Hand-over note: gantry carton palletizer

I visited a cooking-oil bottler whose people stack 15 kg cartons by hand, two shifts a day. He needs a gantry carton palletizer that stacks them in layers on pallets. We would build about 30 a year, each to order. The next customer's carton will differ, so nothing should depend on expensive tooling. It is a middle-priced machine.

**Goods**
- Cartons measure 364 x 273 x 300 mm. They arrive in single file, short end first, on his conveyor, 770 mm above the floor.
- The machine must stack 30 cartons a minute.
- Pallets are plastic, 1100 x 1100 x 125 mm and 15 kg, with fork pockets from 85 to 370 mm either side of the middle and decks 25 mm thick.
- A layer is 12 cartons, up to 180 kg, and every second layer is crossed. He stacks five layers now, and later up to 1600 mm of goods.
- Pallet conveyors must carry 1800 kg, his works rule.

**Running**
- The truck driver should bring empty pallets no more than once in ten minutes. Two full pallets must be able to wait for him.
- Jams are cleared by people standing on the floor.
- If power or air fails, the layer and the empty pallets must stay where they are.

**Site**
- The floor space is 12 x 7.5 m, under a 4.0 m ceiling. The slab allows 5 t for the machine.
- Supply is 400 V three-phase with 10 kW of installed motors at most, and air at 6 bar.
- The hall is dry, 5 to 40 °C, with card dust.
- The customer provides the fence.

We are a general machinery builder with cutting, forming, machining, welding, painting and assembly. Outside suppliers do casting, forging, grinding, gear cutting, moulding, extrusion and plating.

---

**Twenty-four seconds a layer**

Thirty cartons a minute is one 12-carton layer every 24 s, and one five-layer pallet every 2 minutes. Three carton lengths equal four widths: 3 x 364 = 4 x 273 = 1092 mm. Both layer patterns are therefore the same square, 8 mm smaller than the pallet. A crossed layer only needs its cartons turned, but each layer must be squared before it is set down.

**Lift the layer, not the carton lane**

One way is to form layers above the finished stack and push them down onto it. With 1600 mm of goods on a 125 mm pallet and rollers at 560 mm, that lane would stand above 2285 mm. Cartons would climb 1.5 m, which takes 4.2 m of floor at 20°, and jams would be cleared from a platform. The brief rules that out.

So layers form at 763 mm, and a carriage lifts each one. At its lower working position the carriage's plate stands at 750 mm, within reach from the floor. Cartons only ever step down: 770 on the customer's conveyor, then 765, 763, 759 and 750 mm.

The carton lane is 6.8 m long. Run straight in from behind, it would not fit the 7.5 m side, so it lies parallel to the pallet line and a pusher brings rows across. Two columns stand between table and pallet, 1780 mm apart inside, and the layer passes between them. A single column would have to stand beside that path and carry the carriage off-centre in two directions.

**Getting the layer off the carriage**

A plate carries the layer out over the stack and withdraws from under it while a gate holds the cartons back. A plate split into two halves would need half the stroke, but also two drives and a seam under the cartons. I take one plate with a stroke of 1350 mm: 4 mm stainless sheet on steel ribs, running on track rollers.

Plate and ribs are 44 mm deep and run 21 mm above the stack, so a square edge would drop cartons 65 mm. An 8° ramp at the front reduces the drop to 25 mm.

At a friction of 0.4 the layer drags with 180 x 9.81 x 0.4 = 710 N. A 1.1 kW motor with a 7.5:1 worm reducer gives 7.5 N m x 7.5 x 0.88 / 0.038 m = 1300 N through two 10B chains. The pusher has the same drive and a stroke of 2200 mm.

At a friction of 0.56 the drag is 990 N. Taken at the middle of the gate's flap, 240 mm below its shaft, that asks 240 N m. At 70% of its thrust and on an arm of 124 mm, the gate's 80 mm cylinder gives 3016 N x 0.7 x 0.124 m = 260 N m, which is a thin margin, and too little if the cartons bear on the flap's lower edge. Three rubber-faced plates on 63 mm cylinders square the other sides.

**A hoist inside 10 kW**

I estimate the carriage at 615 kg, so 795 kg with a layer. Lifting that unaided at 0.385 m/s takes 7.8 kN x 0.385 / 0.8 = 3.8 kW, hence a 4 kW motor and 11.8 kW installed. Counterweights of about 510 kg run inside the columns and leave 2.8 kN. A 2.2 kW motor on a 30:1 reducer then gives 14.7 N m x 30 x 0.8 / 0.077 m = 4.6 kN. The weights stay lighter than the empty carriage, so at rest the drive is always loaded the same way.

Each 16B chain carries 3.9 kN and breaks at 60 kN. The brake holds 32 N m x 30 / 0.077 m = 12 kN before friction.

With the plate out, the layer hangs 1.07 m ahead of the chains. That moment of 1.9 kN m, over rollers 570 mm apart on two sides, puts 1.7 kN on a roller. The extended plate adds about 1.1 kN and the rest of the carriage less, and the rollers are rated at 5.2 kN. The front tracks take this moment. The rear tracks are 10 mm wider and guide only sideways, so a welded column whose front and rear tracks are not quite the same distance apart all the way up does not bind the carriage.

**Making a row**

A metering belt spaces the cartons. Driven rollers at 114.3 mm pitch carry them on, so even a turned carton, 273 mm long, rests on two. A bar pushed into the lane catches 53 mm of a carton's front and swings it, and the row stop or the carton ahead squares it. The side rails slide in clamps to suit the next customer's carton.

**Pallets in, pallets out**

A pallet spans nine rollers of 80 x 3 mm tube. With 1800 kg each takes 2.0 kN, which bends the tube to about 28 MPa. Each of the three conveyors has a 1.5 kW drive giving 230 N m. A full pallet held at the end stop, with the rollers slipping under it at 0.25, asks 17.7 kN x 0.25 x 0.04 m = 177 N m.

Empty pallets stand between four flared posts. Two 80 mm cylinders raise bars between the rollers, and four fingers hold the stack while the lowest pallet goes down. The finger tips lie inboard of their shafts, so the stack's weight keeps them in without air. Check valves hold the lift.

**Thirty machines of sawn and welded steel**

At 30 a year, moulds and castings would not pay, and the next carton would change them. Frames are S235 tube, channel and plate, sawn or cut flat, welded and painted. The columns are welded from 6 and 8 mm plate because our brake is too short to fold them. Cross shafts are tubes with keyed stubs pinned into their ends, which keeps the milled pieces short. Holes for roller studs are reamed in a jig.

The plates that cartons slide on are stainless, as paint would wear off. Pallet guide strips are HDPE. Twenty degrees of warming moves their outer screws 960 x 20 x 0.00018 = 3.5 mm, which is all the play that 17 mm holes leave their 10 mm sleeves. They must become lengthwise slots, to leave room for errors of drilling.

Motors, reducers, chains, sprockets, rollers, bearings, cylinders, valves and sensors are bought.

**Cables, hoses and stopping**

Cables lead from a connector on the right column to a main terminal box, and on to three others. A cable carrier on that column feeds the carriage with power, signals and one air hose, and a floor duct serves the infeed. Five stop buttons and terminals for the customer's fence act on one safety circuit, which removes torque, sets the brakes and vents the air.

**Assembly and service**

The carriage is built complete. The columns, with their counterweights inside, come in from either side, and the top beam ties them. Cross shaft, gearmotor and chains follow, and the chain-end nuts level the carriage. Then come pallet line, table and infeed. For work on the hoist, M20 bolts lock the counterweights and the raised carriage to the columns.

**Check against the brief**

- Rate, 30 a minute: to be tested, as the margin is thin. The fifth layer needs 3.0 s of pushing, 0.6 s for the pusher to clear the carriage, 3.1 s up, 3.6 s of plate travel, 1.6 s to close and open guides and gate, and 3.1 s down. With about 5 s for ramps and settling, and 2.5 s as its share of the pallet change, that is 22.5 s of the 24.
- Layer of 180 kg: met at a friction of 0.4. Even if the cartons bear on the lower edge of the gate's flap, they then ask 710 N x 0.32 m = 227 N m of its 260. At 0.56 the margin is 8% at best, and is to be tested. At the lower edge it is missed, with 990 N x 0.32 m = 317 N m. The gate therefore needs a 100 mm cylinder, not in the model yet, which gives 4712 N x 0.7 x 0.124 m = 409 N m; its crank and lugs have to be worked out for that.
- Goods to 1600 mm: met, with 220 mm clear under the raised carriage.
- Pallet of 1800 kg: met, with 28 MPa in the roller tubes, where even S235 yields at 235, and 177 N m of the drive's 230.
- Empty pallets: met. Eight fit between the posts, 16 minutes' supply.
- Two full pallets waiting: met, as they take 2.2 m of a 3.1 m conveyor. The first slips on the rollers at the end stop as the second arrives. If both slip for a moment, the drive needs 354 N m; it can peak at 480 N m.
- Space: met, about 10.4 x 6.3 m and 3.5 m high, in 12 x 7.5 m under 4.0 m.
- Mass: about 3750 kg without the control cabinet, an estimate, against the slab's 5 t; to be weighed.
- Power: met, exactly 10 kW: 3 x 1.5 + 2.2 + 2 x 1.1 + 2 x 0.55.
- Jams cleared from the floor: met while the hoist can run. Missed if it fails with a layer raised, or if the plate jams out over a tall stack, as someone must then climb. The hoist therefore needs a hand drive worked from the floor, with a brake that sets again when let go, to lower the layer, or to lift the plate clear until the stack has rolled away and then lower it. How it reaches the motor's shaft, 3.25 m up, and lets go of it when the motor runs has to be worked out. Lifting is to be tested with cartons half off the plate, as they may tip and fall.
- Power or air failure: to be tested. Brakes hold the carriage and its plate, and fingers and check valves hold the empty pallets. If air alone fails while the plate withdraws, a gate without check valves yields and the layer can shift. The gate's cylinder therefore has them too, with hand vents for clearing jams, and a control valve like the lift's, which vents both lines when power fails so that they shut. A pressure switch on the carriage stops the plate below 5.5 bar. The air shut in then still holds 260 x 5.5 / 6 = 238 N m, and at a friction of 0.4 the cartons ask 227 N m at most. At 0.56 they ask 240 N m or more, so the gate may yield before the plate has stopped. The 100 mm cylinder would hold 409 x 5.5 / 6 = 375 N m.
- Two shifts a day: not shown. At 150 layers an hour, the life of chains, worm gears and welds, and the heating of motors and brakes at 40 °C, have to be worked out.
- Card dust: not shown. The hoist, plate and pusher motors need a stated protection grade, and the photo eyes a trial in dust.
- Temperature: open until the pallet guide strips have their slots. The row stop is HDPE like them, and at 40 °C its screws move 312 x 20 x 0.00018 = 1.1 mm. Holes of 18 mm would leave their sleeves 1 mm of play, so they are 20 mm and leave 2 mm.
- Price: not costed. Bought parts and shop hours must be added up before we call it middle-priced.

The main weak spot is that no catch stops a falling carriage. Either chain can hold it, and slack-chain switches watch both, but nothing backs up their common shaft and reducer. The carriage needs a catch on each side that grips the column when it drops too fast; the load this puts on the columns has to be worked out.

The model that follows still lacks these catches, the hoist's hand drive, the gate's 100 mm cylinder and the slots in the pallet guide strips. We won't release it for building without them.

design.py (build123d, millimetres) builds the pieces and their assembly, and ends with product, the parts list, where each made piece names the folder of its shop programs. Part 1 of 6:

FILE: design.py
"""Floor-fed gantry palletizer for cartons: portal and hoist, layer carriage, pusher table, infeed, pallet line and magazine.

The origin is on the floor under the loading station. Pallets travel toward -x, layers toward -y.
"""
import math
from collections import defaultdict, namedtuple

from build123d import *


Section = namedtuple("Section", "kind w h wall", defaults=(0, 0))  # a stock section; a channel's back and an angle's heel lie on the axis; a bar's wall is its edge radius
Fold = namedtuple("Fold", "path t r width")  # folded sheet: its outside corners, thickness, inside radius, length of the bends
Bore = namedtuple("Bore", "at along d depth pitch blind", defaults=(0, False))  # a hole; with a pitch it is tapped
Chain = namedtuple("Chain", "name pitch roller height width teeth tooth tip hub hub_length grams")  # with its sprocket; grams: of a mm
Gearmotor = namedtuple("Gearmotor", "centres half top face bore hub pcd screw neck flange motor_d motor_length brake ratio spacer key")
AirCylinder = namedtuple("AirCylinder", "bore stroke side length cap square screw collar collar_length rod stand thread pitch thread_length nut pin tail eye rod_pin", defaults=(0, 0, 0, 0))
FlangeBearing = namedtuple("FlangeBearing", "bore side square screw flange hub height ring length")
Key = namedtuple("Key", "w h length depth")
Buffer = namedtuple("Buffer", "d h stud length")
Ring = namedtuple("Ring", "bore d t")
Plunger = namedtuple("Plunger", "piece section length rods turn")  # a bar on a cylinder, with a guide rod to either side; turn: of the cylinder's ports from the bar

RIGHT, BACK, UP = Vector(1, 0, 0), Vector(0, 1, 0), Vector(0, 0, 1)
LEFT, FRONT, DOWN = -RIGHT, -BACK, -UP
SIDES = (-1, 1)
ON = (Align.CENTER, Align.CENTER, Align.MIN)
UNDER = (Align.CENTER, Align.CENTER, Align.MAX)

# ---- Standard parts
COARSE = {5: 0.8, 6: 1, 8: 1.25, 10: 1.5, 12: 1.75, 14: 2, 16: 2, 20: 2.5}
CLEAR = {5: 5.5, 6: 6.6, 8: 9, 10: 11, 12: 13.5, 14: 16, 16: 17.5, 20: 24}  # ISO 273
HEX_HEAD = {6: (10, 4), 8: (13, 5.3), 10: (16, 6.4), 12: (18, 7.5), 14: (21, 8.8), 16: (24, 10), 20: (30, 12.5)}  # ISO 4017
NUT_H, WELD_NUT = {8: 6.8, 10: 8.4, 12: 10.8, 16: 14.8}, (10, 17, 8)  # ISO 4032; DIN 929: thread, flats, height
WASHER = {6: Ring(6.6, 22, 2), 10: Ring(11, 34, 3), 16: Ring(17.5, 56, 5)}  # DIN 440 R
SHIM = {8: Ring(8.4, 16, 2), 10: Ring(10.5, 20, 2)}  # a roller's axle is so much shorter than its frame is wide
CHAIN_08B = Chain("08B", 12.7, 8.51, 11.8, 17, 14, 7.2, 62, 41, 28, 0.7)  # ISO 606
CHAIN_10B = Chain("10B", 15.875, 10.16, 14.7, 19.6, 15, 9.1, 83, 57, 30, 0.95)  # ISO 606
CHAIN_16B = Chain("16B", 25.4, 15.88, 21, 36, 19, 16.2, 166, 100, 45, 2.7)  # ISO 606, breaks at 60 kN
LINE_SPROCKET = CHAIN_10B._replace(hub_length=60)
KEYS = KEY_25, KEY_35, KEY_35_SHORT, KEY_42, KEY_50 = Key(8, 7, 28, 4), Key(10, 8, 80, 5), Key(10, 8, 56, 5), Key(12, 8, 80, 5), Key(14, 9, 45, 5.5)  # DIN 6885 A
LINE_DRIVE = Gearmotor(90, 103, 135, 65, 35, 50, 130, 10, 130, 200, 176, 280, 0, 30, 40, KEY_35)  # size 90, IEC 90L
HOIST_DRIVE = Gearmotor(110, 126, 167, 72, 42, 60, 165, 10, 160, 160, 196, 312, 85, 30, 30, KEY_42)  # size 110, IEC 100L
AXIS_DRIVE = Gearmotor(63, 72, 102, 52, 25, 40, 95, 8, 95, 120, 156, 255, 85, 7.5, 30, KEY_25)  # size 63, IEC 80
FEED_DRIVE = Gearmotor(50, 60, 84, 43, 25, 40, 85, 8, 80, 105, 138, 225, 0, 5, 40, KEY_25)  # size 50, IEC 71
METER_DRIVE = FEED_DRIVE._replace(ratio=15)
HUB_PROUD, DRIVE_THREAD = 4, 18
GUIDE_AIR = AirCylinder(63, 100, 75, 221, 36, 56.5, 8, 45, 27, 20, 37, 16, 1.5, 32, 8)  # ISO 15552
LIFT_AIR = AirCylinder(80, 320, 96, 374, 17, 72, 10, 30, 0, 20, 48, 16, 1.5, 28, 8)  # ISO 21287, with a longer rod
GATE_AIR = AirCylinder(80, 200, 93, 328, 38, 72, 10, 45, 34, 25, 46, 20, 1.5, 40, 10, 16, 36, 87, 20)  # ISO 15552, with a rear eye and an ISO 8139 rod end
FINGER_AIR = AirCylinder(40, 50, 54, 155, 33, 38, 6, 35, 21, 16, 30, 12, 1.25, 24, 6, 12, 25, 56, 12)  # ISO 15552, with a rear eye and an ISO 8139 rod end
EYE_W, EYE_PLAY, ELBOW_H, REED_W, REED_L = 30, 0.3, 22, 5, 19
PIVOT_THREAD = {12: (10, 16), 16: (12, 18), 20: (16, 22)}  # ISO 7379: thread and its length, by shoulder
UCF205 = FlangeBearing(25, 95, 70, 10, 14, 68, 27, 34, 36)
UCF210 = FlangeBearing(50, 143, 111, 14, 18, 112, 40, 62, 55)
GRUB_END = 5
TRACK = Section("channel", 65, 30, 6)  # U profile for combined rollers
FLOATING_TRACK = TRACK._replace(w=75)  # its rollers guide only sideways, so it may stand 5 off its place
TRACK_RISE = 8  # a track lies above the root radius of its beam
WHEEL_D, WHEEL_STAND, WHEEL_STUD, WHEEL_PLATE = 52.5, 40, 20, 20  # stand: from the roller's plate to the track's back
WHEEL_THREAD, WHEEL_STUD_L = 16, 38
IDLER_W, IDLER_BOLT, IDLER_POST_D, IDLER_POST_L = 24, 16, 60, 44
TAKE_UP, SLACKEN = 20, 4  # an idler's travel, more than a pitch, and the part of it that slackens a new chain
BUFFER = Buffer(50, 50, 10, 28)  # a pair takes 160 J; the loaded plate brings 105 J at full speed
OVERRUN, HOIST_OVERRUN, LIMIT_TRIP = 55, 40, 5  # from the end of a working stroke to its buffers, and to its limit switch
GROMMET_D, DUCT_GROMMET_D, PLUG_HEAD, PLUG_DEPTH, EARTH_STUD_H = 16, 25, 5, 17, 26
SENSOR_D, SENSOR_PITCH, SENSOR_L, SENSOR_GAP = 18, 1, 70, 4  # M18 x 1 barrel, IEC 60947-5-2
TAB_W, TAB_T, TAB_HOLE = 50, 6, 35
PIN_D, LONG_PIN, SHORT_PIN = 8, 60, 35  # ISO 8752, drawn as fitted; a free pin is 0.4 to 0.8 larger than its hole
BUSH_L, HOUSING_L, BUSH_PRESS = 40, 50, 0.05  # a bush is s7 in a bore H7
ROD_D, ROD_BUSH_D, ROD_HOUSING_D = 20, 25, 40
ROCKER_D, ROCKER_BUSH_D, ROCKER_HOUSING_D = 30, 35, 50
LEVER_T, LEVER_HUB, LEVER_END, COLLAR_D = 20, 30, 20, 45  # a collar is smaller than its housing, so that it turns clear of the frame
CUT_PLAY = 0.3  # on cut holes that take a shaft or a housing
TUBE_60, TUBE_80, TUBE_FLAT, TUBE_40 = Section("box", 60, 60, 3), Section("box", 80, 60, 3), Section("box", 60, 40, 4), Section("box", 40, 40, 3)

# ---- Pallets and cartons
PALLET, PALLET_H, PALLET_DECK, POCKET_FROM, POCKET_TO = 1100, 125, 25, 85, 370
CARTON_L, CARTON_W, CARTON_H, CARTON_WALL, CARTON_KG = 364, 273, 300, 4, 15
LAYER = 4 * CARTON_W
LOAD_X, LOAD_LAYERS, STACK_Z, STACK_PALLETS = -475, 5, 855, 4

# ---- Pallet line
LINE_BEAM, LINE_HALF, LINE_TOP = Section("channel", 300, 100, 6), 700, 590
LINE_MID, LINE_INSIDE = LINE_TOP - LINE_BEAM.w / 2, LINE_HALF - LINE_BEAM.wall
ROLLER_D, ROLLER_WALL, ROLLER_AXLE, ROLLER_Z, ROLLER_PITCH = 80, 3, 20, 520, 7.5 * CHAIN_10B.pitch
DECK_Z = ROLLER_Z + ROLLER_D / 2
CHAIN_ROWS = (-665, -638)
Conveyor = namedtuple("Conveyor", "name start end first rollers driven legs")  # the drive sits under the gap after roller number driven
MAGAZINE_LINE = Conveyor("magazine", 2575, 1155, 2515, 12, 10, (2300, 1510))
STATION_LINE = Conveyor("station", 1155, -1040, 1042, 18, 15, (670, -575))
DISCHARGE_LINE = Conveyor("discharge", -1040, -4140, -1101, 26, 11, (-1460, -2250, -3040, -3830))
DRIVE_DROP, DRIVE_COLLAR_D = 143, 40  # a chain of 42 pitches
DRIVE_TAKE_UP, DRIVE_SLACKEN = 8, 1
DRIVE_Z = ROLLER_Z - DRIVE_DROP
LEG, LEG_TOP, LEG_BEVEL, LEG_TIE_Z = Section("channel", 120, 55, 6), 375, 30, 150
FOOT_L, FOOT_W, FOOT_T, FOOT_HOLES = 240, 110, 10, 190
MOTOR_PLATE = Fold(((0, 75), (0, -108), (80, -108)), 8, 10, 160)
JACK_X, JACK_Y = -55, 55
STRIP, STRIP_L, STRIP_X, STRIP_Y, STRIP_SCREW_Y, STRIP_SCREWS = Section("rect", 80, 30), 2040, 30, 600, 618, (-960, -320, 320, 960)
STRIP_LEAD_IN, STRIP_GROWTH, STRIP_SLEEVE, ROW_STOP_SLEEVE = 60, 7, Ring(6.4, 10, STRIP.h), Ring(10.5, 16, STRIP.h)
EYE_BRACKET = Fold(((-48, 0), (0, 0), (0, 105), (-48, 105)), 4, 5, 130)
EYE_BRACKET_X = {"magazine": (), "station": (510, -660), "discharge": (-3900,)}
EYE_BRACKET_Y, EYE_BRACKET_SCREWS, EYE_BRACKET_INSET = -650, 80, 30
EYE_Z = DECK_Z + PALLET_H - 15  # on the pallet's top deck, above its pockets
END_STOP_X = DISCHARGE_LINE.end + 70
SENSOR_ROD_D, SENSOR_ROD_L, SENSOR_ROD_Z, HOLDER_STAND, HOLDER_SPAN, CROSS_OFFSET, CROSS_X = 12, 380, 555, 22, 350, 16, 145
STOP_BAR, PLUNGER_ROD = Plunger("Stop bar", Section("rect", 30, 40), 300, 130, 0), 180
PALLET_STOP_X = -(PALLET + STOP_BAR.section.w) / 2
SENSOR_ROD_X = {"magazine": 1340, "station": -510}

# ---- Pallet magazine
MAG_X = MAGAZINE_LINE.first - 5.5 * ROLLER_PITCH
MAG_HALF, MAG_FRAME_Z, MAG_TOP = 695, 750, 1915
MAG_PAD_W, MAG_PAD_T, MAG_SCREW_Y = 80, 8, 618
MAG_STUB_X = MAG_HALF - TUBE_60.w / 2
SILL_L, SILL_Y, SILL_TOP = 1280, 612, MAG_FRAME_Z + 2 * TUBE_80.h  # the posts run out on the sills' round edges, with no ledge
POST_HALF, POST_FLARE, POST_LEG, POST_T = 580, 60, 145, 4
POST_LEAN = math.atan(POST_FLARE / (MAG_TOP - SILL_TOP))
POST_L = math.hypot(MAG_TOP - SILL_TOP, POST_FLARE, POST_FLARE)
CORNER_POST = Fold(((0, POST_LEG + POST_FLARE), (0, 0), (POST_LEG + POST_FLARE, 0)), POST_T, 5, POST_L)
GUSSET_T = 8
POST_STRAP, POST_STRAP_L = Section("rect", 50, 4), POST_LEG - 10
RIM, RIM_HALF = Section("angle", 40, 20, 4), POST_HALF + POST_FLARE
ROCKER_X, ROCKER_Z, ROCKER_BEARING_Y, FINGER_Y = 600, MAG_FRAME_Z - ROCKER_HOUSING_D / 2, 640, 300
FINGER_REACH, FINGER_RISE, FINGER_SWING, FINGER_CRANK = 95, STACK_Z + PALLET_H - PALLET_DECK - ROCKER_Z, 18, 158
FINGER_BOSS_D, FINGER_BOSS_L = 30, 40
CRANK_Y = LINE_HALF + FINGER_BOSS_L
COLLAR_Y = ROCKER_BEARING_Y - 1 - LEVER_T / 2
LIFT_X, LIFT_FACE_Z, LIFT_ROD_Y = 2 * ROLLER_PITCH, 458, 250  # a guide rod to either side of each cylinder, so that their friction does not cock the bar
LIFT_BAR, LIFT_BAR_L, LIFT_TIE = Section("rect", 30, 40), 1060, Section("rect", 50, 10)
LIFT_BAR_Z = LIFT_FACE_Z + LIFT_AIR.stand + LIFT_AIR.nut
# The lift pauses here on its way down. The fingers enter the second pallet's pockets if it stands up to 23 lower or 20 higher
LIFT_PAUSE, FINGER_NOSE, FINGER_TIP = 215, 16, 8
CLEAT, CLEAT_L, CLEAT_SCREWS = Section("rect", 40, 20), 100, 60
VALVE_PLATE_W, VALVE_PLATE_H, VALVE_PLATE_T = 200, 170, 6

# ---- Portal and hoist
COLUMN_IN, COLUMN_OUT, COLUMN_Y, COLUMN_D, COLUMN_TOP, COLUMN_CHAMFER = 890, 1090, 1150, 500, 3495, 110
WALL_T, FACE_T, HEAD_T, HEAD_Z, CAP_T, CAP_SKIRT = 6, 8, 15, 3250, 3, 60
COLUMN_FRONT, COLUMN_BACK, WALL_IN = COLUMN_Y - COLUMN_D / 2, COLUMN_Y + COLUMN_D / 2, COLUMN_OUT - WALL_T
SHOULDER_Z, COLUMN_X, FACE_W = COLUMN_TOP - COLUMN_CHAMFER, (COLUMN_IN + COLUMN_OUT) / 2, WALL_IN - COLUMN_IN
CAP_HALF, CAP_SCREW_Z, CAP_SCREWS = COLUMN_D / 2 + CAP_T, -40, 120
HEAD_CAP = Fold(((CAP_HALF, -CAP_SKIRT), (CAP_HALF, 4), (CAP_HALF - COLUMN_CHAMFER, COLUMN_CHAMFER + 4),
                 (COLUMN_CHAMFER - CAP_HALF, COLUMN_CHAMFER + 4), (-CAP_HALF, 4), (-CAP_HALF, -CAP_SKIRT)), CAP_T, 4, COLUMN_OUT - COLUMN_IN)
BASE_W, BASE_L, BASE_T = 400, 620, 20
TOP_BEAM, TOP_BEAM_Y, TOP_BEAM_Z, END_PLATE_T = Section("box", 80, 120, 5), 1025, 3420, 12
TOP_BEAM_BOLTS = ((-65, -125), (20, -125), (-65, -25), (20, -85))  # from the beam's middle
HOIST_Z, HOIST_CHAIN_X, HOIST_LINKS, HOIST_DOWN, HOIST_UP = 3360, 1000, 101, 1800, 50
HOIST_LOWEST = HOIST_DOWN + HOIST_OVERRUN  # on its buffers, below the height at which it takes a layer
HOIST_DRIVE_X = COLUMN_OUT + HOIST_DRIVE.spacer + HOIST_DRIVE.face
BEARING_PAD_D, BEARING_PAD_T, CAM_SWITCH_PCD, CAM_SWITCH_BORE, CAM_SWITCH_SLEEVE = 200, 20, 170, 25, Ring(8.4, 16, 60)
HOIST_TRACK_Z, HOIST_TRACK_L = 560, 2600
ANCHOR_BOLT, ANCHOR_SHANK, ANCHOR_EYE, ANCHOR_HEAD = 16, 130, 25, 25  # a chain's end bolt; eye: from its shoulder to the chain's pin
CHAIN_PIN, CHAIN_INSIDE, CHAIN_PLATE, END_LINKS = 8.28, 17.02, 4, 3  # ISO 606 16B
WEIGHT_Y, WEIGHT_Z, WEIGHT_W, WEIGHT_H, WEIGHT_T = 1240, 130, 260, 1200, 50
WEIGHT_BLOCK, WEIGHT_BLOCK_L, WEIGHT_BOLTS = Section("rect", 80, 40), 180, 120
SERVICE_Y, SERVICE_Z = 1160, 350  # for work on the hoist, one bolt through each column holds the counterweight and one the raised carriage's striker
SERVICE_STOW = ((-150, -40), (-150, 40))  # where those bolts are kept
WEIGHT_GUIDE, WEIGHT_GUIDE_Z, WEIGHT_GUIDE_L = Section("rect", 30, 10), 40, 3180
SHOE_W, SHOE_T, SHOE_REACH, SHOE_PLAY = 120, 20, 39, 0.5  # reach: from its screws to the wall
SHOE_SLEEVE = Ring(8.4, 12, SHOE_T)
STRIKER, STRIKER_L, STRIKER_Y, STRIKER_Z = Section("rect", 50, 50), 195, 1002, 2500
STOP_SHELF_W, STOP_SHELF_D, STOP_SHELF_T, HOIST_BUFFER_X = 158, 122, 25, 960
CARRIER_X, CARRIER_W, CARRIER_H, CARRIER_LINK, CARRIER_FOOT, CARRIER_LINKS, CARRIER_R, CARRIER_BOW_Z = 985, 100, 35, 62.5, 1075, 32, 85, 3000
CARRIER_END_Y, CARRIER_END_H, CARRIER_SCREWS, CARRIER_LANE = 695, 60, 84, 22
DUCT, DUCT_Y, DUCT_Z, DUCT_L = Section("box", 40, 60, 2), 1365, 1300, 1400
DUCT_SCREWS = 1200
FLOOR_DUCT_X, FLOOR_DUCT_Y, FLOOR_DUCT_L, FLOOR_LANE = 1145, 1680, 2400, 15  # from the right column to the infeed
PUSHER_DUCT_Y, PUSHER_DUCT_Z, PUSHER_DUCT_L, PUSHER_DUCT_INLETS = 3710, 1295, 2200, (680, 715, 750)

# ---- Carriage
SIDE_BEAM, CARRIAGE_HALF, CARRIAGE_FRONT, CARRIAGE_BACK, CARRIAGE_Z = Section("channel", 250, 40, 6), 860, -720, 2330, 2550
CARRIAGE_MID, CARRIAGE_TOP, CARRIAGE_Y = CARRIAGE_Z + SIDE_BEAM.w / 2, CARRIAGE_Z + SIDE_BEAM.w, (CARRIAGE_FRONT + CARRIAGE_BACK) / 2
WEB_IN = CARRIAGE_HALF - SIDE_BEAM.wall
RUNNER_OUT = WEB_IN - WHEEL_STAND
RUNNER_IN, RUNNER_X = RUNNER_OUT - WHEEL_PLATE, RUNNER_OUT - WHEEL_PLATE / 2
CHEEK_LOW, CHEEK_HIGH, CHEEK_NOSE, CHEEK_BACK = -150, 510, -850, 300  # from the column's middle and the carriage's underside
HOIST_TRACKS = {"Hoist track": TRACK, "Floating hoist track": FLOATING_TRACK}  # front and rear
CHEEK_WHEEL_Y, CHEEK_WHEEL_Z = [s * (COLUMN_D / 2 - FACE_T - track.w / 2) for s, track in zip(SIDES, HOIST_TRACKS.values())], (-100, 470)
TIE, TIE_Y, TIE_Z = Section("box", 100, 100, 6), 1270, 2995
ANCHOR_ARM, ANCHOR_ARM_L, ANCHOR_Z, CHAIN_SWITCH_RISE = Section("rect", 50, 50), 150, 2955, 125
LINK_L, LINK_W, LINK_T, LINK_RISE, LINK_SCREW, LINK_SCREWS = 30, 46, 1.6, 10.3, 5, 31.8  # ISO 606 10B attachment K2
SEAT, SEAT_L = Section("rect", 40, 12), 50
PLATE_FRONT, PLATE_L, PLATE_T, PLATE_STROKE = 870, 1130, 4, 1350
NOSE_REACH, NOSE_W, NOSE_RIB_T, NOSE_RIB_TIP = 270, 1200, 6, 5  # the ramp down which the cartons leave the plate
RIB_Z, RIB_X = CARRIAGE_Z - PLATE_T - TUBE_40.h / 2, (-480, -160, 160, 480)
RUNNER_Z, RUNNER_L, PLATE_WHEELS, FLAG_H = RIB_Z - TUBE_40.h / 2, 1325, (30, PLATE_L / 2, PLATE_L - 30), 145
TRACK_RUN_OUT = OVERRUN + 20  # the buffers give 20
PLATE_TRACK_Z, PLATE_TRACK_L = CARRIAGE_Z + SIDE_BEAM.wall + TRACK_RISE + TRACK.w / 2, PLATE_L + PLATE_STROKE + 2 * TRACK_RUN_OUT
PLATE_SHAFT_Y, PLATE_SPAN, PLATE_LINK_Y = 2260, 94.5 * CHAIN_10B.pitch, 2175
HANGER_W, HANGER_T, HANGER_RISE = 150, 10, 260
APRON_GAP, APRON_BEAM_Y, APRON_END_T = 5, CARRIAGE_BACK - TUBE_FLAT.w / 2, 10
APRON_END_L, APRON_END_Y, APRON_SCREWS = 140, -35, 100  # the end plates reach forward from the beam, so that their bolts hold a row on the apron's edge
APRON_L = CARRIAGE_BACK - PLATE_FRONT - PLATE_L
STEP_DOWN = 4  # from the table to the apron, so that cartons meet no edge
APRON_T, APRON_PACKING = 5, Section("rect", 50, 8)  # cartons step down again to the plate, which can overrun under the apron
APRON_Z = CARRIAGE_Z - PLATE_T + APRON_PACKING.h
STOP_BRACKET, STOP_BRACKET_L, STOP_SCREWS, STOP_SCREW_BACK = Section("angle", 80, 80, 12), 60, 30, 42
GUIDE_Z, GUIDE_FACE, FACING_T, SIDE_RODS, FRONT_RODS = 2665, 535, 10, 500, 360  # the pads meet a layer 11 before their strokes end
GUIDE_PLATE = Fold(((-100, 25), (-100, 0), (100, 0), (100, 25)), 4, 5, 1060)
GUIDE_BACK = GUIDE_FACE + FACING_T + GUIDE_PLATE.t
LONG_ROD, SHORT_ROD, PUSH_ROD_D, AIR_PAD, AIR_PAD_T = 510, 460, 30, 90, 30
SIDE_PUSH_ROD = CARRIAGE_HALF - GUIDE_AIR.stand - GUIDE_AIR.nut - GUIDE_AIR.stroke - GUIDE_BACK
FRONT_PUSH_ROD = AIR_PAD_T - CARRIAGE_FRONT - GUIDE_AIR.stand - GUIDE_AIR.nut - GUIDE_AIR.stroke - GUIDE_BACK
GATE_Y, GATE_Z, GATE_SWING, GATE_CRANK, GATE_DROP, GATE_ARM_X, GATE_TAIL_Z = 620, 2950, 90, 146, 240, 400, 2895  # raised, the gate passes 40 behind a stack
GATE_CRANK_DOWN = 75  # with the gate down, the cylinder has an arm of 124: 260 N m rated, against 240 N m from a layer that drags with 990 N
GATE_LUG_FOOT, GATE_SHAFT_PROUD = 260, 10  # the long foot spreads the cylinder's thrust along the beam; the shaft stands out of its crank for their weld
BLADE = Fold(((-80, 25), (-80, 0), (80, 0), (80, 25)), 3, 3, 1040)
FRONT_DUCT, FRONT_DUCT_L, FRONT_DUCT_OUTLETS = Section("box", 40, 40, 2), 1640, (40, 140)
STACK_EYE_X, STACK_EYE_Z, STACK_ROD_L = 430, CARRIAGE_Z - 9, 280
SHELF_Z, SHELF_Y = 2860, 680
CARRIER_SHELF, SHELF_SCREWS, SHELF_SCREW_DROP = Fold(((185, 0), (0, 0), (0, -140)), 6, 12, 70), 40, 110

# ---- Table and pusher
TABLE_Z, TABLE_T, TABLE_FRONT, TABLE_HALF = APRON_Z + APRON_T - HOIST_DOWN + STEP_DOWN, 4, 2345, 810
TABLE_POST_X, TABLE_POST_Y, TABLE_TIE_Z, BEARER_X = 850, (2590, 3460, 4330), 250, (-600, 0, 600)
POST_FOOT = 140
PUSHER_BEAM, PUSHER_Z, PUSHER_FRONT, PUSHER_BACK = Section("channel", 200, 40, 6), 1180, 2350, 5160
PUSHER_MID, PUSHER_Y, PUSHER_TRACK_Z = PUSHER_Z + PUSHER_BEAM.w / 2, (PUSHER_FRONT + PUSHER_BACK) / 2, PUSHER_Z + PUSHER_BEAM.wall + TRACK_RISE + TRACK.w / 2
PUSHER_STROKE, PUSHER_FACE, BLADE_Z, PUSHER_ARM_X, PUSHER_ARM_T = 2200, 4090, TABLE_Z + 112, 400, 8
TROLLEY_Y, TROLLEY_L, TROLLEY_WHEELS, TROLLEY_ABOVE, TROLLEY_BELOW, TROLLEY_TUBE_Z = 4865, 260, 200, 35, 128, 1140
PUSHER_SHAFT_Y, PUSHER_SPAN, PUSHER_CHAIN_X = 4960, 151.5 * CHAIN_10B.pitch, WEB_IN - IDLER_POST_L - IDLER_W / 2
TABLE_RAIL, TABLE_RAIL_L, TABLE_RAIL_X, TABLE_RAIL_Y, TABLE_RAIL_Z = Section("rect", 20, 40), 960, 570, 2920, (100, 200)
BACKING, BACKING_L, BACKING_SCREWS, RAIL_SLEEVE, RAIL_POCKET, RAIL_GROWTH = Section("rect", 8, 40), 920, (-340, 0, 340), Ring(6.4, 10, 10), 26, 4
UPRIGHT, UPRIGHT_H, UPRIGHT_SPAN = Section("rect", 10, 50), 225, 800

# ---- Infeed
FEED_DECK = TABLE_Z + STEP_DOWN / 2
FEED_BEAM, FEED_Y, FEED_HALF, FEED_TOP, FEED_FROM, FEED_TO = Section("channel", 200, 30, 4), 3835, 295, FEED_DECK - 5, -660, 6100
CARTON_Y = 3930  # cartons arrive along the rear of the lane; one that is turned ends up 170 further forward, and the row stop squares it
FEED_MID, FEED_JOINT = FEED_TOP - FEED_BEAM.w / 2, 3180
ROW_SPAN, METER_SPAN = (FEED_FROM, FEED_JOINT), (FEED_JOINT, FEED_TO)
FEED_ROLLER_D, FEED_AXLE, FEED_PITCH, FEED_FIRST, FEED_ROLLERS = 50, 14, 9 * CHAIN_08B.pitch, -510, 33
FEED_Z = FEED_DECK - FEED_ROLLER_D / 2
FEED_ROWS, FEED_COLLAR_D = (FEED_HALF - 20, FEED_HALF - 41), 30  # chain loops link the rollers
GUARD_FROM, GUARD_INNER, GUARD_OUTER, GUARD_SLEEVE, GUARD_SCREWS = -545, FEED_HALF - 54, FEED_HALF + 28, Ring(6.4, 10, 18), range(-450, FEED_JOINT, 590)
METER_ENDS, METER_W, BELT_T, BED_T = (3250, FEED_TO + 100), 360, 2, 3
DRUM_D, DRUM_L, DRUM_CROWN, DRUM_HUB, DRUM_HUB_L = 130, 380, 1, 45, 20
TAIL_L, TAIL_H, TAIL_T, TAIL_TRAVEL, TAIL_SLEEVE, JACK_BLOCK, JACK_BLOCK_X = 140, 70, 8, (-10, 20), Ring(8.4, 16, 20), Section("rect", 20, 20), -60  # the belt's take-up
NIP_GUARD_L, NIP_GUARD_X = 320, FEED_TO - 35
FEED_LEG, FEED_LEGS = Section("box", 50, 50, 3), (-300, 1260, 2700, 3720, 4850, 5900)
FEED_LEG_LAP = 60
FEED_RAIL_D, FEED_RAIL_PLAY, FEED_RAIL_RISE, RAIL_POSTS = 16, 4, 55, range(1020, FEED_TO, 1240)
RAIL_POST_Y, RAIL_POST_L, RAIL_FOOT_D, RAIL_FOOT_T, RAIL_STEM_L = FEED_HALF + 17, 80, 25, 12, {-1: 300, 1: 100}
FEED_RAIL_FROM = {-1: 2220, 1: 950}  # the front rod ends before the turner, where a carton's tail swings out
ROW_BACK, ROW_STOP_X, LAYER_FRONT, FEED_CARTONS = CARTON_Y + CARTON_W / 2, -590, 2700, (3450, 4970, 5390, 5810)
TURNER_X, CARTON_STOP_X = FEED_FIRST + 19.5 * FEED_PITCH, FEED_FIRST + 10.5 * FEED_PITCH
TURNER_Z, TURNER_PLATE_W, FEED_PLATE_T, CARTON_STOP_Z = 925, 200, 8, FEED_DECK - 100
TURNER_BAR = Plunger("Turner bar", Section("rect", 40, 40, 8), 190, 75, -90)  # it catches 53 of a carton's front
FEED_EYES = (915, 3130)

# ---- Electrics and air
BOX_L, BOX_W, BOX_H, BOX_WALL, BOX_LUGS, GLANDS, GLAND_PITCH, GLAND_Z, GLAND_L = 380, 150, 120, 2, 410, 12, 28, 40, 20
DIN_W, DIN_H, DIN_T, DIN_SCREWS, DIN_Z, TERMINAL_W = 35, 7.5, 1, 350, 12, 50  # top-hat rail, IEC 60715
VALVES, VALVES_W, VALVES_SCREWS, VALVE_PITCH = 5, 80, 150, 24
MAIN_BOX_AT, CONNECTOR_AT, AIR_UNIT_AT, STOP_BUTTON_AT = (1040, 900), (1040, 400), (1310, 420), (1040, 1300)  # y, z on the right column
CARRIAGE_BOX_X, CARRIAGE_VALVES_X, LINE_BOX_AT, FEED_BOX_AT = 350, -150, (100, 420), (2405, 660)
LINE_BUTTONS = {("discharge", -1): (-3450, 420), ("magazine", 1): (2480, 420)}  # emergency stops, by section and side
TABLE_BUTTON_AT, FEED_BUTTON_AT = (3700, 1320), (4300, 660)
LUG_SCREW, SMALL_SCREWS = 6, 100  # across the lugs of connector, air unit and stop button


# ---- Sizes that follow from the chains and linkages
def pitch_radius(chain):
    return chain.pitch / 2 / math.sin(math.pi / chain.teeth)


def chain_back(chain):
    """From a sprocket's axis to the back of its chain."""
    return pitch_radius(chain) + chain.height / 2


def hub_middle(chain):
    """From the plane of a sprocket's teeth to the middle of its length."""
    return (chain.hub_length - chain.tooth) / 2


def polar(length, degrees):
    return length * math.cos(math.radians(degrees)), length * math.sin(math.radians(degrees))


ANCHOR_Y, WEIGHT_CHAIN_Y = (COLUMN_Y + s * pitch_radius(CHAIN_16B) for s in SIDES)
WEIGHT_PIN_Z = WEIGHT_Z + WEIGHT_H + ANCHOR_EYE
CARRIAGE_PIN_Z = 2 * HOIST_Z - WEIGHT_PIN_Z - (HOIST_LINKS - CHAIN_16B.teeth / 2) * CHAIN_16B.pitch
PLATE_SHAFT_Z = RUNNER_Z - SEAT.h - LINK_RISE - pitch_radius(CHAIN_10B)
PUSHER_SHAFT_Z = PUSHER_TRACK_Z + TROLLEY_ABOVE + SEAT.h + LINK_RISE + pitch_radius(CHAIN_10B)
PLATE_DRIVE_X = -(CARRIAGE_HALF + HANGER_T + AXIS_DRIVE.spacer + AXIS_DRIVE.face)
PUSHER_DRIVE_X = -(CARRIAGE_HALF + AXIS_DRIVE.spacer + AXIS_DRIVE.face)
LINE_DRIVE_Y = -(LINE_HALF + MOTOR_PLATE.t + LINE_DRIVE.spacer + LINE_DRIVE.face)
FEED_DRIVE_Y = FEED_Y + FEED_HALF + FEED_BEAM.wall + FEED_DRIVE.spacer + FEED_DRIVE.face
CrossShaft = namedtuple("CrossShaft", "d key tube seat shoulder spigot")  # seat: the x of a sprocket's key, from which its stub is measured inward
Stub = namedtuple("Stub", "shaft end step tip key keys")  # from step to end it has the diameter tip, for the unit that is keyed on there
HOIST_SHAFT = CrossShaft(UCF210.bore, KEY_50, Section("tube", 60, 0, 5), HOIST_CHAIN_X - round(hub_middle(CHAIN_16B)), 158, 85)
PLATE_SHAFT = CrossShaft(UCF205.bore, KEY_25, Section("tube", 35, 0, 6), RUNNER_X - round(hub_middle(CHAIN_10B)), 44, 70)
PUSHER_SHAFT = PLATE_SHAFT._replace(seat=PUSHER_CHAIN_X - round(hub_middle(CHAIN_10B)))
HOIST_STUBS = Stub(HOIST_SHAFT, -230, -177, CAM_SWITCH_BORE, KEY_25, (-208,)), Stub(HOIST_SHAFT, -265, -126, HOIST_DRIVE.bore, KEY_42, (-206,))
AXIS_STUBS = Stub(PLATE_SHAFT, -208, -100, AXIS_DRIVE.bore, KEY_25, (-156,)), Stub(PLATE_SHAFT, -114, -100, UCF205.bore, KEY_25, ())
SPIGOT_PLAY, SPIGOT_PIN_INSET, SOCKET_L = 0.05, 18, 100
LINE_KEYS = ((KEY_35, 0), (KEY_35_SHORT, CHAIN_ROWS[0] - LINE_DRIVE_Y + hub_middle(LINE_SPROCKET) + 1))  # their flanks bear 63 and 95 MPa at 230 N m
FEED_KEYS = ((KEY_25, 0), (KEY_25, FEED_DRIVE_Y - FEED_Y - FEED_ROWS[0] + hub_middle(CHAIN_08B) + 2))
DRUM_KEYS = ((KEY_25, 0), (KEY_25, FEED_DRIVE_Y - CARTON_Y + DRUM_L / 2))
DRUM_BEARING_Y = FEED_Y - FEED_HALF - FEED_BEAM.wall
PLATE_ENDS = ((PLATE_FRONT - PLATE_STROKE, -1), (PLATE_FRONT + PLATE_L, 1))  # where a slide's edge stands at each end of its working stroke, and the way on
PUSHER_ENDS = ((TROLLEY_Y - TROLLEY_L / 2 - PUSHER_STROKE, -1), (TROLLEY_Y + TROLLEY_L / 2, 1))
PLATE_STOPS, PUSHER_STOPS = ([(y + way * (OVERRUN + BUFFER.h), way) for y, way in ends] for ends in (PLATE_ENDS, PUSHER_ENDS))
PLATE_SWITCH_Y, PLATE_SWITCH_Z = (PLATE_FRONT + PLATE_L + LIMIT_TRIP, PLATE_FRONT + PLATE_L - 2 * PLATE_WHEELS[0] - PLATE_STROKE - LIMIT_TRIP), 2642
GATE_PIN = Vector(CARRIAGE_HALF + LEVER_T + EYE_W / 2, GATE_Y, GATE_Z) + Vector(0, *polar(GATE_CRANK, GATE_CRANK_DOWN + GATE_SWING))
GATE_SHUT = GATE_AIR.tail + GATE_AIR.length + GATE_AIR.stand + GATE_AIR.eye
GATE_TAIL = Vector(GATE_PIN.X, GATE_PIN.Y - math.sqrt(GATE_SHUT ** 2 - (GATE_PIN.Z - GATE_TAIL_Z) ** 2), GATE_TAIL_Z)
FINGER_SHUT = FINGER_AIR.tail + FINGER_AIR.length + FINGER_AIR.stand + FINGER_AIR.eye

PALLET_STEP, FEED_STEP, ARRIVING = round(MAG_X), 1400, [f"carton {k + 1}" for k in range(len(FEED_CARTONS))]
STACK_RISE = LIFT_BAR_Z + LIFT_BAR.h + LIFT_AIR.stroke - STACK_Z
ROW_GAP, ROW_PUSH = ROW_BACK - LAYER_FRONT - 4 * CARTON_W, PUSHER_STROKE - PUSHER_FACE + ROW_BACK
SETTLE_ARM = 6000
LAYER_PAST = LAYER / 2 - (PUSHER_FACE - PUSHER_STROKE - PLATE_STROKE)  # the plate takes a layer so far past the gate


# ---- Features that many pieces share
def at(x, y, z, axis=UP, ref=None):
    """A place: the piece's z lies along axis and its x along ref."""
    axis = Vector(axis)
    return Plane((x, y, z), x_dir=(BACK if abs(axis.X) > 0.9 else RIGHT) if ref is None else ref, z_dir=axis).location


def square(side, u=0, v=0):
    return [(u + a * side / 2, v + b * side / 2) for a in SIDES for b in SIDES]


def drive_square(drive, u=0, v=0):
    return square(drive.pcd / math.sqrt(2), u, v)


def tapped(start, along, d, depth, pitch=0, blind=False):
    return Bore(start, along, d, depth, pitch or COARSE[d], blind)


def plate_threads(spots, d, t, pitch=0):
    return [tapped((u, v, t), DOWN, d, t, pitch) for u, v in spots]


def web_holes(spots, d, section, pitch=0):
    """Holes through a channel's web, at (along, up) from its middle."""
    return [Bore((up, 0, along), BACK, d, section.wall, pitch) for along, up in spots]


def flange_holes(spots, d, section, pitch=0):
    """Holes through a channel's upper flange, at (along, in from its back)."""
    return [Bore((section.w / 2, inset, along), LEFT, d, section.wall, pitch) for along, inset in spots]


def flange_threads(spots, d, section):
    return flange_holes(spots, d, section, COARSE[d])


def button_threads(along, up, section):
    return web_holes([(along + s * SMALL_SCREWS / 2, up) for s in SIDES], LUG_SCREW, section, COARSE[LUG_SCREW])


def handed(holes, hand):
    return [hole._replace(at=(*hole.at[:2], hand * hole.at[2])) for hole in holes]


def pilot_depth(hole):
    return hole.depth + 3 * hole.pitch


def drill(holes):
    """Cuts holes into the part being built. A blind one has the drill's point, and a blind thread its deeper core hole."""
    cutters = []
    for hole in holes:
        mouth, core = Plane(hole.at, z_dir=hole.along), (hole.d - hole.pitch) / 2
        cutters.append(Solid.make_cylinder(hole.d / 2, hole.depth, mouth))
        if hole.blind:
            cutters.append(Solid.make_cylinder(core, pilot_depth(hole), mouth))
            cutters.append(Solid.make_cone(core, 0, 0.6 * core, mouth.offset(pilot_depth(hole))))
    add(cutters, mode=Mode.SUBTRACT)


def profile(section):
    """The sketch of a stock section."""
    kind, w, h, wall = section
    with BuildSketch() as sketch:
        if kind == "round":
            Circle(w / 2)
        elif kind == "tube":
            Circle(w / 2)
            Circle(w / 2 - wall, mode=Mode.SUBTRACT)
        elif kind == "rect" and wall:
            RectangleRounded(w, h, wall)
        elif kind == "rect":
            Rectangle(w, h)
        elif kind == "box":
            RectangleRounded(w, h, 2 * wall)
            RectangleRounded(w - 2 * wall, h - 2 * wall, wall, mode=Mode.SUBTRACT)
        elif kind == "channel":
            Rectangle(w, h, align=(Align.CENTER, Align.MIN))
            with Locations((0, wall)):
                Rectangle(w - 2 * wall, h, align=(Align.CENTER, Align.MIN), mode=Mode.SUBTRACT)
        else:
            Rectangle(w, wall, align=Align.MIN)
            Rectangle(wall, h, align=Align.MIN)
    return sketch.sketch


def fold_profile(fold):
    """The sketch of a folded sheet, seen along its bends."""
    with BuildSketch() as sketch:
        with BuildLine():
            FilletPolyline(*fold.path, radius=fold.r + fold.t)
            offset(amount=fold.t, side=Side.LEFT)
        make_face()
    return sketch.sketch


def bevel_end(z, degrees):
    """Saws the end of a channel at z so that its flanges fall back."""
    split(bisect_by=Plane((0, 0, z), z_dir=(0, math.tan(math.radians(degrees)), math.copysign(1, z))), keep=Keep.BOTTOM)


def keyways(d, key, places):
    """Mills keyways into the +x side of a shaft along z."""
    with BuildSketch(Plane.YZ.offset(d / 2 - key.depth)) as slots:
        with Locations(*[(0, z) for z in places]):
            SlotOverall(key.length, key.w, rotation=90)
    extrude(slots.sketch, key.h, dir=RIGHT, mode=Mode.SUBTRACT)


def outline(*corners):
    """A polygon in the sketch being built, its corners in anticlockwise order."""
    return Polygon(*corners, align=None)


def disc(d, start, end, mode=Mode.ADD):
    """A round step along z in the part being built."""
    with Locations((0, 0, start)):
        Cylinder(d / 2, end - start, align=ON, mode=mode)


def chamfer_ends(part, size):
    rims = part.edges().filter_by(GeomType.CIRCLE).group_by(Axis.Z)
    chamfer(rims[0] + rims[-1], size)


def take_up_slot(u, v, bolt, travel, degrees):
    """A slot in the sketch being built for an idler at (u, v), which tightens its chain toward degrees."""
    with Locations(Vector(u, v) + polar(travel / 2 - SLACKEN, degrees)):
        SlotCenterToCenter(travel, WASHER[bolt].bore, rotation=degrees, mode=Mode.SUBTRACT)


def round_bar(d):
    return Section("round", d)


# ---- Pallet line
def roller_x(line, number):
    return line.first - number * ROLLER_PITCH


def line_middle(line):
    return (line.start + line.end) / 2


def line_beam_holes(line, side):
    mid = line_middle(line)
    holes = web_holes([(roller_x(line, k) - mid, ROLLER_Z - LINE_MID) for k in range(line.rollers)], CLEAR[10], LINE_BEAM)
    if side < 0:
        drive = (roller_x(line, line.driven + 0.5) - mid, DRIVE_Z + DRIVE_SLACKEN - DRIVE_TAKE_UP / 2 - LINE_MID)
        holes += flange_threads([(x + s * EYE_BRACKET_SCREWS / 2 - mid, LINE_HALF + EYE_BRACKET_Y - EYE_BRACKET_INSET) for x in EYE_BRACKET_X[line.name] for s in SIDES], 6, LINE_BEAM)
        holes += web_holes([drive], DRIVE_COLLAR_D + DRIVE_TAKE_UP + 2, LINE_BEAM) + web_holes(drive_square(LINE_DRIVE, *drive), LINE_DRIVE.screw + DRIVE_TAKE_UP, LINE_BEAM)  # wide, to tension the chain
        if line.name in SENSOR_ROD_X:
            holes += web_holes([(SENSOR_ROD_X[line.name] + s * HOLDER_SPAN / 2 - mid, SENSOR_ROD_Z - LINE_MID) for s in SIDES], LUG_SCREW, LINE_BEAM, COARSE[LUG_SCREW])
    if (line.name, side) in LINE_BUTTONS:
        x, z = LINE_BUTTONS[line.name, side]
        holes += button_threads(x - mid, z - LINE_MID, LINE_BEAM)
    if line is MAGAZINE_LINE:
        holes += flange_holes([(MAG_X + s * MAG_STUB_X - mid, LINE_HALF - MAG_SCREW_Y) for s in SIDES], CLEAR[10], LINE_BEAM)
    if line is STATION_LINE:
        holes += flange_threads([(STRIP_X + x - mid, LINE_HALF - STRIP_SCREW_Y) for x in STRIP_SCREWS], 6, LINE_BEAM)
        if side > 0:
            holes += web_holes([(LINE_BOX_AT[0] + s * BOX_LUGS / 2 - mid, LINE_BOX_AT[1] - LINE_MID) for s in SIDES], LUG_SCREW, LINE_BEAM, COARSE[LUG_SCREW])
    return handed(holes, side)


def line_beam(line, side):
    # A sawn cold-formed channel, as the brake is too short to fold it; like all channels it is drawn without its root radii
    with BuildPart() as beam:
        extrude(profile(LINE_BEAM), (line.start - line.end) / 2, both=True)
        drill(line_beam_holes(line, side))
    return beam.part


def make_magazine_front_beam():
    return line_beam(MAGAZINE_LINE, -1)


def make_magazine_rear_beam():
    return line_beam(MAGAZINE_LINE, 1)


def make_station_front_beam():
    return line_beam(STATION_LINE, -1)


def make_station_rear_beam():
    return line_beam(STATION_LINE, 1)


def make_discharge_front_beam():
    return line_beam(DISCHARGE_LINE, -1)


def make_discharge_rear_beam():
    return line_beam(DISCHARGE_LINE, 1)


def make_conveyor_leg():
    with BuildPart() as leg:
        extrude(profile(LEG), LEG_TOP - FOOT_T)
        bevel_end(LEG_TOP - FOOT_T, LEG_BEVEL)
    return leg.part


def make_conveyor_foot_plate():
    with BuildPart() as foot:
        with BuildSketch():
            RectangleRounded(FOOT_L, FOOT_W, 8)
            with GridLocations(FOOT_HOLES, 0, 2, 1):
                Circle(CLEAR[12] / 2, mode=Mode.SUBTRACT)  # M12 floor anchors
        extrude(amount=FOOT_T)
    return foot.part


def make_conveyor_tie():
    with BuildPart() as tie:
        extrude(profile(TUBE_60), LINE_HALF, both=True)
    return tie.part


MOTOR_PLATE_HOLES = [Bore((0, 0, 0), RIGHT, 46, MOTOR_PLATE.t),
                     *[Bore((0, u, v), RIGHT, CLEAR[10], MOTOR_PLATE.t) for u, v in drive_square(LINE_DRIVE)],
                     tapped((JACK_Y, MOTOR_PLATE.path[1][1], JACK_X), BACK, 12, MOTOR_PLATE.t)]


def make_tension_plate():
    with BuildPart() as plate:
        extrude(fold_profile(MOTOR_PLATE), MOTOR_PLATE.width / 2, both=True)
        drill(MOTOR_PLATE_HOLES)
    return plate.part


def spacer_holes(drive):
    return [Bore((u, v, drive.spacer), DOWN, CLEAR[drive.screw], drive.spacer) for u, v in drive_square(drive)]


def drive_spacer(drive):
    """Stands a gearbox off its wall, so that the motor clears it."""
    with BuildPart() as spacer:
        disc(drive.pcd + 20, 0, drive.spacer)
        Hole(drive.hub / 2 + 4)
        chamfer_ends(spacer, 1)
        drill(spacer_holes(drive))
    return spacer.part


def make_conveyor_drive_spacer():
    return drive_spacer(LINE_DRIVE)


def make_hoist_drive_spacer():
    return drive_spacer(HOIST_DRIVE)


def make_axis_drive_spacer():
    return drive_spacer(AXIS_DRIVE)


def make_infeed_drive_spacer():
    return drive_spacer(FEED_DRIVE)


def stub_end(drive):
    """A stub shaft ends 1 inside the hollow shaft, so that its end screw draws the collar tight."""
    return 1 - drive.face - HUB_PROUD


def stub_holes(drive):
    return [tapped((0, 0, stub_end(drive)), UP, 10, 24, blind=True)]


def sprocket_shaft(drive, keys, collar_d, collar_end):
    key, z = keys[-1]
    with BuildPart() as shaft:
        disc(drive.bore - 0.02, stub_end(drive), z + key.length / 2 + 5)
        disc(collar_d, drive.face + HUB_PROUD, collar_end)
        chamfer_ends(shaft, 1)
        for key, z in keys:
            keyways(drive.bore, key, [z])
        drill(stub_holes(drive))
    return shaft.part


def make_conveyor_drive_shaft():
    return sprocket_shaft(LINE_DRIVE, LINE_KEYS, DRIVE_COLLAR_D, CHAIN_ROWS[0] - LINE_DRIVE_Y - CHAIN_10B.tooth / 2)


END_DISC_D, END_DISC_T = 44, 5


def make_shaft_end_disc():
    with BuildPart() as end:
        disc(END_DISC_D, 0, END_DISC_T)
        Hole(CLEAR[10] / 2)
    return end.part


STRIP_HOLES = [Bore((STRIP_SCREW_Y - STRIP_Y, STRIP.h / 2, z), FRONT, STRIP_SLEEVE.d + STRIP_GROWTH, STRIP.h) for z in STRIP_SCREWS]  # wide, as the strip grows with heat


def guide_strip(section, length, holes):
    with BuildPart() as strip:
        extrude(profile(section), length / 2 + section.w, both=True)
        for s in SIDES:
            split(bisect_by=Plane((0, 0, s * length / 2), z_dir=(-math.tan(math.radians(STRIP_LEAD_IN)), 0, s)), keep=Keep.BOTTOM)
        drill(holes)
    return strip.part


def make_pallet_guide_strip():
    return guide_strip(STRIP, STRIP_L, STRIP_HOLES)


EYE_BRACKET_HOLES = [*[Bore((-EYE_BRACKET_INSET, 0, s * EYE_BRACKET_SCREWS / 2), BACK, CLEAR[6], EYE_BRACKET.t) for s in SIDES],
                     tapped((0, EYE_Z - LINE_TOP, 0), LEFT, SENSOR_D, EYE_BRACKET.t, SENSOR_PITCH)]


def make_eye_bracket():
    with BuildPart() as bracket:
        extrude(fold_profile(EYE_BRACKET), EYE_BRACKET.width / 2, both=True)
        drill(EYE_BRACKET_HOLES)
    return bracket.part


def make_mounting_rod():
    with BuildPart() as rod:
        Cylinder(SENSOR_ROD_D / 2, SENSOR_ROD_L)
    return rod.part


def make_pallet_end_stop():
    with BuildPart() as stop:
        extrude(profile(LEG), LINE_HALF - 10, both=True)
    return stop.part


# ---- Pallet magazine
def make_magazine_pad():
    with BuildPart() as pad:
        with BuildSketch():
            RectangleRounded(MAG_PAD_W, LINE_BEAM.h, 4)
            with Locations((0, MAG_SCREW_Y - LINE_HALF + LINE_BEAM.h / 2)):
                Circle(CLEAR[10] / 2, mode=Mode.SUBTRACT)
        extrude(amount=MAG_PAD_T)
    return pad.part


def make_magazine_stub():
    with BuildPart() as stub:
        extrude(profile(TUBE_60), MAG_FRAME_Z - LINE_TOP - MAG_PAD_T)
    return stub.part


def make_magazine_long_tube():
    with BuildPart() as tube:
        extrude(profile(TUBE_80), MAG_HALF, both=True)
    return tube.part


def make_magazine_side_tube():
    with BuildPart() as tube:
        extrude(profile(TUBE_60), LINE_HALF - TUBE_80.w, both=True)
    return tube.part


def make_magazine_sill():
    with BuildPart() as sill:
        extrude(profile(TUBE_80), SILL_L / 2, both=True)
    return sill.part


def make_tube_end_plate():
    with BuildPart() as plate:
        with BuildSketch():
            RectangleRounded(TUBE_80.w - 2, TUBE_80.h - 2, 5)
            Circle(2, mode=Mode.SUBTRACT)  # vent for welding
        extrude(amount=TUBE_80.wall)
    return plate.part

def post_leg():
    """One leg of a corner post beyond its bend, as (from the heel, up): it widens so that its free edge stands plumb."""
    root, slope = CORNER_POST.r + POST_T, math.tan(POST_LEAN)
    return [(root, 0), (POST_LEG, (root - POST_LEG) * slope), (POST_LEG + POST_FLARE, POST_L + (root - POST_LEG - POST_FLARE) * slope), (root, POST_L)]


def make_corner_post():
    root = CORNER_POST.r + POST_T
    with BuildPart() as post:
        with BuildSketch():
            with Locations((root, root)):
                Circle(root)
                Circle(CORNER_POST.r, mode=Mode.SUBTRACT)
            Rectangle(root, root, align=Align.MIN, mode=Mode.INTERSECT)
        extrude(amount=POST_L)
        with BuildSketch(Plane.XZ.offset(-POST_T), Plane.YZ):
            outline(*post_leg())
        extrude(amount=POST_T)
    return post.part


def make_post_strap():
    with BuildPart() as strap:
        extrude(profile(POST_STRAP), POST_STRAP_L)
    return strap.part


GUSSET_L = SILL_Y - TUBE_80.w / 2 - POST_HALF + POST_LEG


def make_post_gusset():
    """Carries the leg of a corner post that stands off the sill."""
    with BuildPart() as gusset:
        with BuildSketch():
            outline((0, 0), (0, -TUBE_80.h), (GUSSET_L, -15), (GUSSET_L, 0))
        extrude(amount=GUSSET_T)
    return gusset.part


def make_magazine_rim():
    with BuildPart() as rim:
        extrude(profile(RIM), RIM_HALF - 3, both=True)
    return rim.part


def make_post_rim():
    with BuildPart() as rim:
        extrude(profile(RIM), (POST_LEG + POST_FLARE + RIM.h) / 2, both=True)
    return rim.part


VALVE_PLATE_HOLES = plate_threads([(s * VALVES_SCREWS / 2, 25) for s in SIDES], LUG_SCREW, VALVE_PLATE_T)


def make_manifold_plate():
    with BuildPart() as plate:
        with BuildSketch():
            RectangleRounded(VALVE_PLATE_W, VALVE_PLATE_H, 8)
        extrude(amount=VALVE_PLATE_T)
        drill(VALVE_PLATE_HOLES)
    return plate.part


def bush_housing(d, bore):
    with BuildPart() as housing:
        disc(d, 0, HOUSING_L)
        Hole(bore / 2)
        chamfer_ends(housing, 0.5)
    return housing.part


def make_rocker_housing():
    """A pair is welded in on one mandrel."""
    return bush_housing(ROCKER_HOUSING_D, ROCKER_BUSH_D)


ROD_HOUSING_BORE = [Bore((0, 0, 0), UP, ROD_BUSH_D, HOUSING_L)]


def make_rod_housing():
    """It is reamed after welding, parallel to its fellow."""
    return bush_housing(ROD_HOUSING_D, ROD_BUSH_D)


def cross_holes(places):
    return [Bore((ROCKER_D / 2, 0, z), LEFT, PIN_D, ROCKER_D) for z in places]


ROCKER_PINS = (-COLLAR_Y, -FINGER_Y, FINGER_Y, COLLAR_Y)
ROCKER_HOLES = cross_holes(ROCKER_PINS) + [Bore((0, ROCKER_D / 2, CRANK_Y - LEVER_T / 2), FRONT, PIN_D, ROCKER_D)]
HUB_PIN_X = [Bore((LEVER_HUB, 0, LEVER_T / 2), LEFT, PIN_D, 2 * LEVER_HUB + 5)]
COLLAR_HOLES = [Bore((COLLAR_D / 2, 0, LEVER_T / 2), LEFT, PIN_D, COLLAR_D)]
HUB_PIN_Y = [Bore((0, LEVER_HUB + 1, LEVER_T / 2), FRONT, PIN_D, 2 * LEVER_HUB + 5)]


def make_rocker_shaft():
    with BuildPart() as shaft:
        disc(ROCKER_D, -ROCKER_BEARING_Y - HOUSING_L, CRANK_Y)
        drill(ROCKER_HOLES)
    return shaft.part


def make_shaft_collar():
    with BuildPart() as collar:
        disc(COLLAR_D, 0, LEVER_T)
        Hole((ROCKER_D + 0.1) / 2)
        chamfer_ends(collar, 0.5)
        drill(COLLAR_HOLES)
    return collar.part


def make_pallet_finger():
    """Its nose lies inboard of the shaft, so the stack's weight holds it in."""
    with BuildPart() as finger:
        with BuildSketch():
            Circle(LEVER_HUB)
            outline((0, 0), (0, 100), (-15, FINGER_RISE - 15), (-30, FINGER_RISE), (-FINGER_REACH, FINGER_RISE), (-FINGER_REACH, FINGER_RISE - FINGER_TIP),
                    (-42, FINGER_RISE - FINGER_NOSE), (-42, 60), (-20, 10))
            Circle((ROCKER_D + CUT_PLAY) / 2, mode=Mode.SUBTRACT)
        extrude(amount=LEVER_T)
        drill(HUB_PIN_X)
    return finger.part


def crank(length, degrees, holes):
    with BuildPart() as lever:
        with BuildSketch():
            Circle(LEVER_HUB)
            with Locations(polar(length / 2, degrees)):
                SlotCenterToCenter(length, 2 * LEVER_END, rotation=degrees)
            Circle((ROCKER_D + CUT_PLAY) / 2, mode=Mode.SUBTRACT)
        extrude(amount=LEVER_T)
        drill(holes)
    return lever.part


FINGER_CRANK_HOLES = HUB_PIN_Y + plate_threads([polar(FINGER_CRANK, 180 + FINGER_SWING / 2)], PIVOT_THREAD[FINGER_AIR.pin][0], LEVER_T)


def make_rocker_crank():
    return crank(FINGER_CRANK, 180 + FINGER_SWING / 2, FINGER_CRANK_HOLES)


def boss_thread(d, length):
    return [tapped((0, 0, length), DOWN, d, length)]


def boss(d, length, thread):
    with BuildPart() as part:
        disc(d, 0, length)
        chamfer_ends(part, 0.5)
        drill(thread)
    return part.part


PIVOT_BOSS_HOLES = [tapped((0, 0, FINGER_BOSS_L), DOWN, PIVOT_THREAD[FINGER_AIR.pin][0], 20, blind=True)]


def make_pivot_boss():
    return boss(FINGER_BOSS_D, FINGER_BOSS_L, PIVOT_BOSS_HOLES)


def air_holes(air, section, along=0, up=0):
    """The ISO 15552 front face in a channel's web."""
    return web_holes([(along, up)], air.collar + 0.5, section) + web_holes(square(air.square, along, up), CLEAR[air.screw], section)


HOUSING_HOLE = ROD_HOUSING_D + 0.25
CLEAT_Y = LINE_INSIDE - CLEAT.w / 2
BRIDGE_SCREWS = [(a * CLEAT_Y, b * CLEAT_SCREWS / 2) for a in SIDES for b in SIDES]
LIFT_BRIDGE_HOLES = air_holes(LIFT_AIR, LEG) + web_holes([(s * LIFT_ROD_Y, 0) for s in SIDES], HOUSING_HOLE, LEG) + web_holes(BRIDGE_SCREWS, CLEAR[10], LEG)
CLEAT_HOLES = plate_threads([(s * CLEAT_SCREWS / 2, 0) for s in SIDES], 10, CLEAT.h)


def make_bridge_cleat():
    with BuildPart() as cleat:
        Box(CLEAT_L, CLEAT.w, CLEAT.h, align=ON)
        drill(CLEAT_HOLES)
    return cleat.part


def make_lift_bridge():
    with BuildPart() as bridge:
        extrude(profile(LEG), LINE_INSIDE - 3, both=True)
        drill(LIFT_BRIDGE_HOLES)
    return bridge.part


STOP_BRIDGE_HOLES = air_holes(GUIDE_AIR, LEG) + web_holes([(s * STOP_BAR.rods, 0) for s in SIDES], HOUSING_HOLE, LEG)


def make_pallet_stop_bridge():
    with BuildPart() as bridge:
        extrude(profile(LEG), LINE_INSIDE, both=True)
        drill(STOP_BRIDGE_HOLES)
    return bridge.part


COUNTERSINK_M10 = 22.4  # ISO 10642


def bar_holes(section, air, rods):
    """The piston rod's thread, and a screw hole for each guide rod."""
    return [tapped((0, -section.h / 2, 0), BACK, air.thread, section.h, air.pitch), *[Bore((0, section.h / 2, z), FRONT, CLEAR[10], section.h) for z in rods]]


def guided_bar(section, length, holes):
    with BuildPart() as bar:
        extrude(profile(section), length / 2, both=True)
        drill(holes)
        with Locations(*[at(*hole.at, FRONT) for hole in holes[1:]]):
            Cone(COUNTERSINK_M10 / 2, 0, COUNTERSINK_M10 / 2, align=ON, mode=Mode.SUBTRACT)
    return bar.part


LIFT_BAR_HOLES = bar_holes(LIFT_BAR, LIFT_AIR, [-LIFT_ROD_Y, LIFT_ROD_Y])
STOP_BAR_HOLES, TURNER_BAR_HOLES = (bar_holes(bar.section, GUIDE_AIR, [-bar.rods, bar.rods]) for bar in (STOP_BAR, TURNER_BAR))


def make_lift_bar():
    return guided_bar(LIFT_BAR, LIFT_BAR_L, LIFT_BAR_HOLES)


def make_stop_bar():
    return guided_bar(STOP_BAR.section, STOP_BAR.length, STOP_BAR_HOLES)


def make_turner_bar():
    return guided_bar(TURNER_BAR.section, TURNER_BAR.length, TURNER_BAR_HOLES)


LIFT_TIE_HOLES = [Bore((0, LIFT_TIE.h / 2, s * LIFT_X), FRONT, CLEAR[10], LIFT_TIE.h) for s in SIDES]


def make_lift_tie():
    with BuildPart() as tie:
        extrude(profile(LIFT_TIE), round(LIFT_X) + 22, both=True)
        drill(LIFT_TIE_HOLES)
    return tie.part
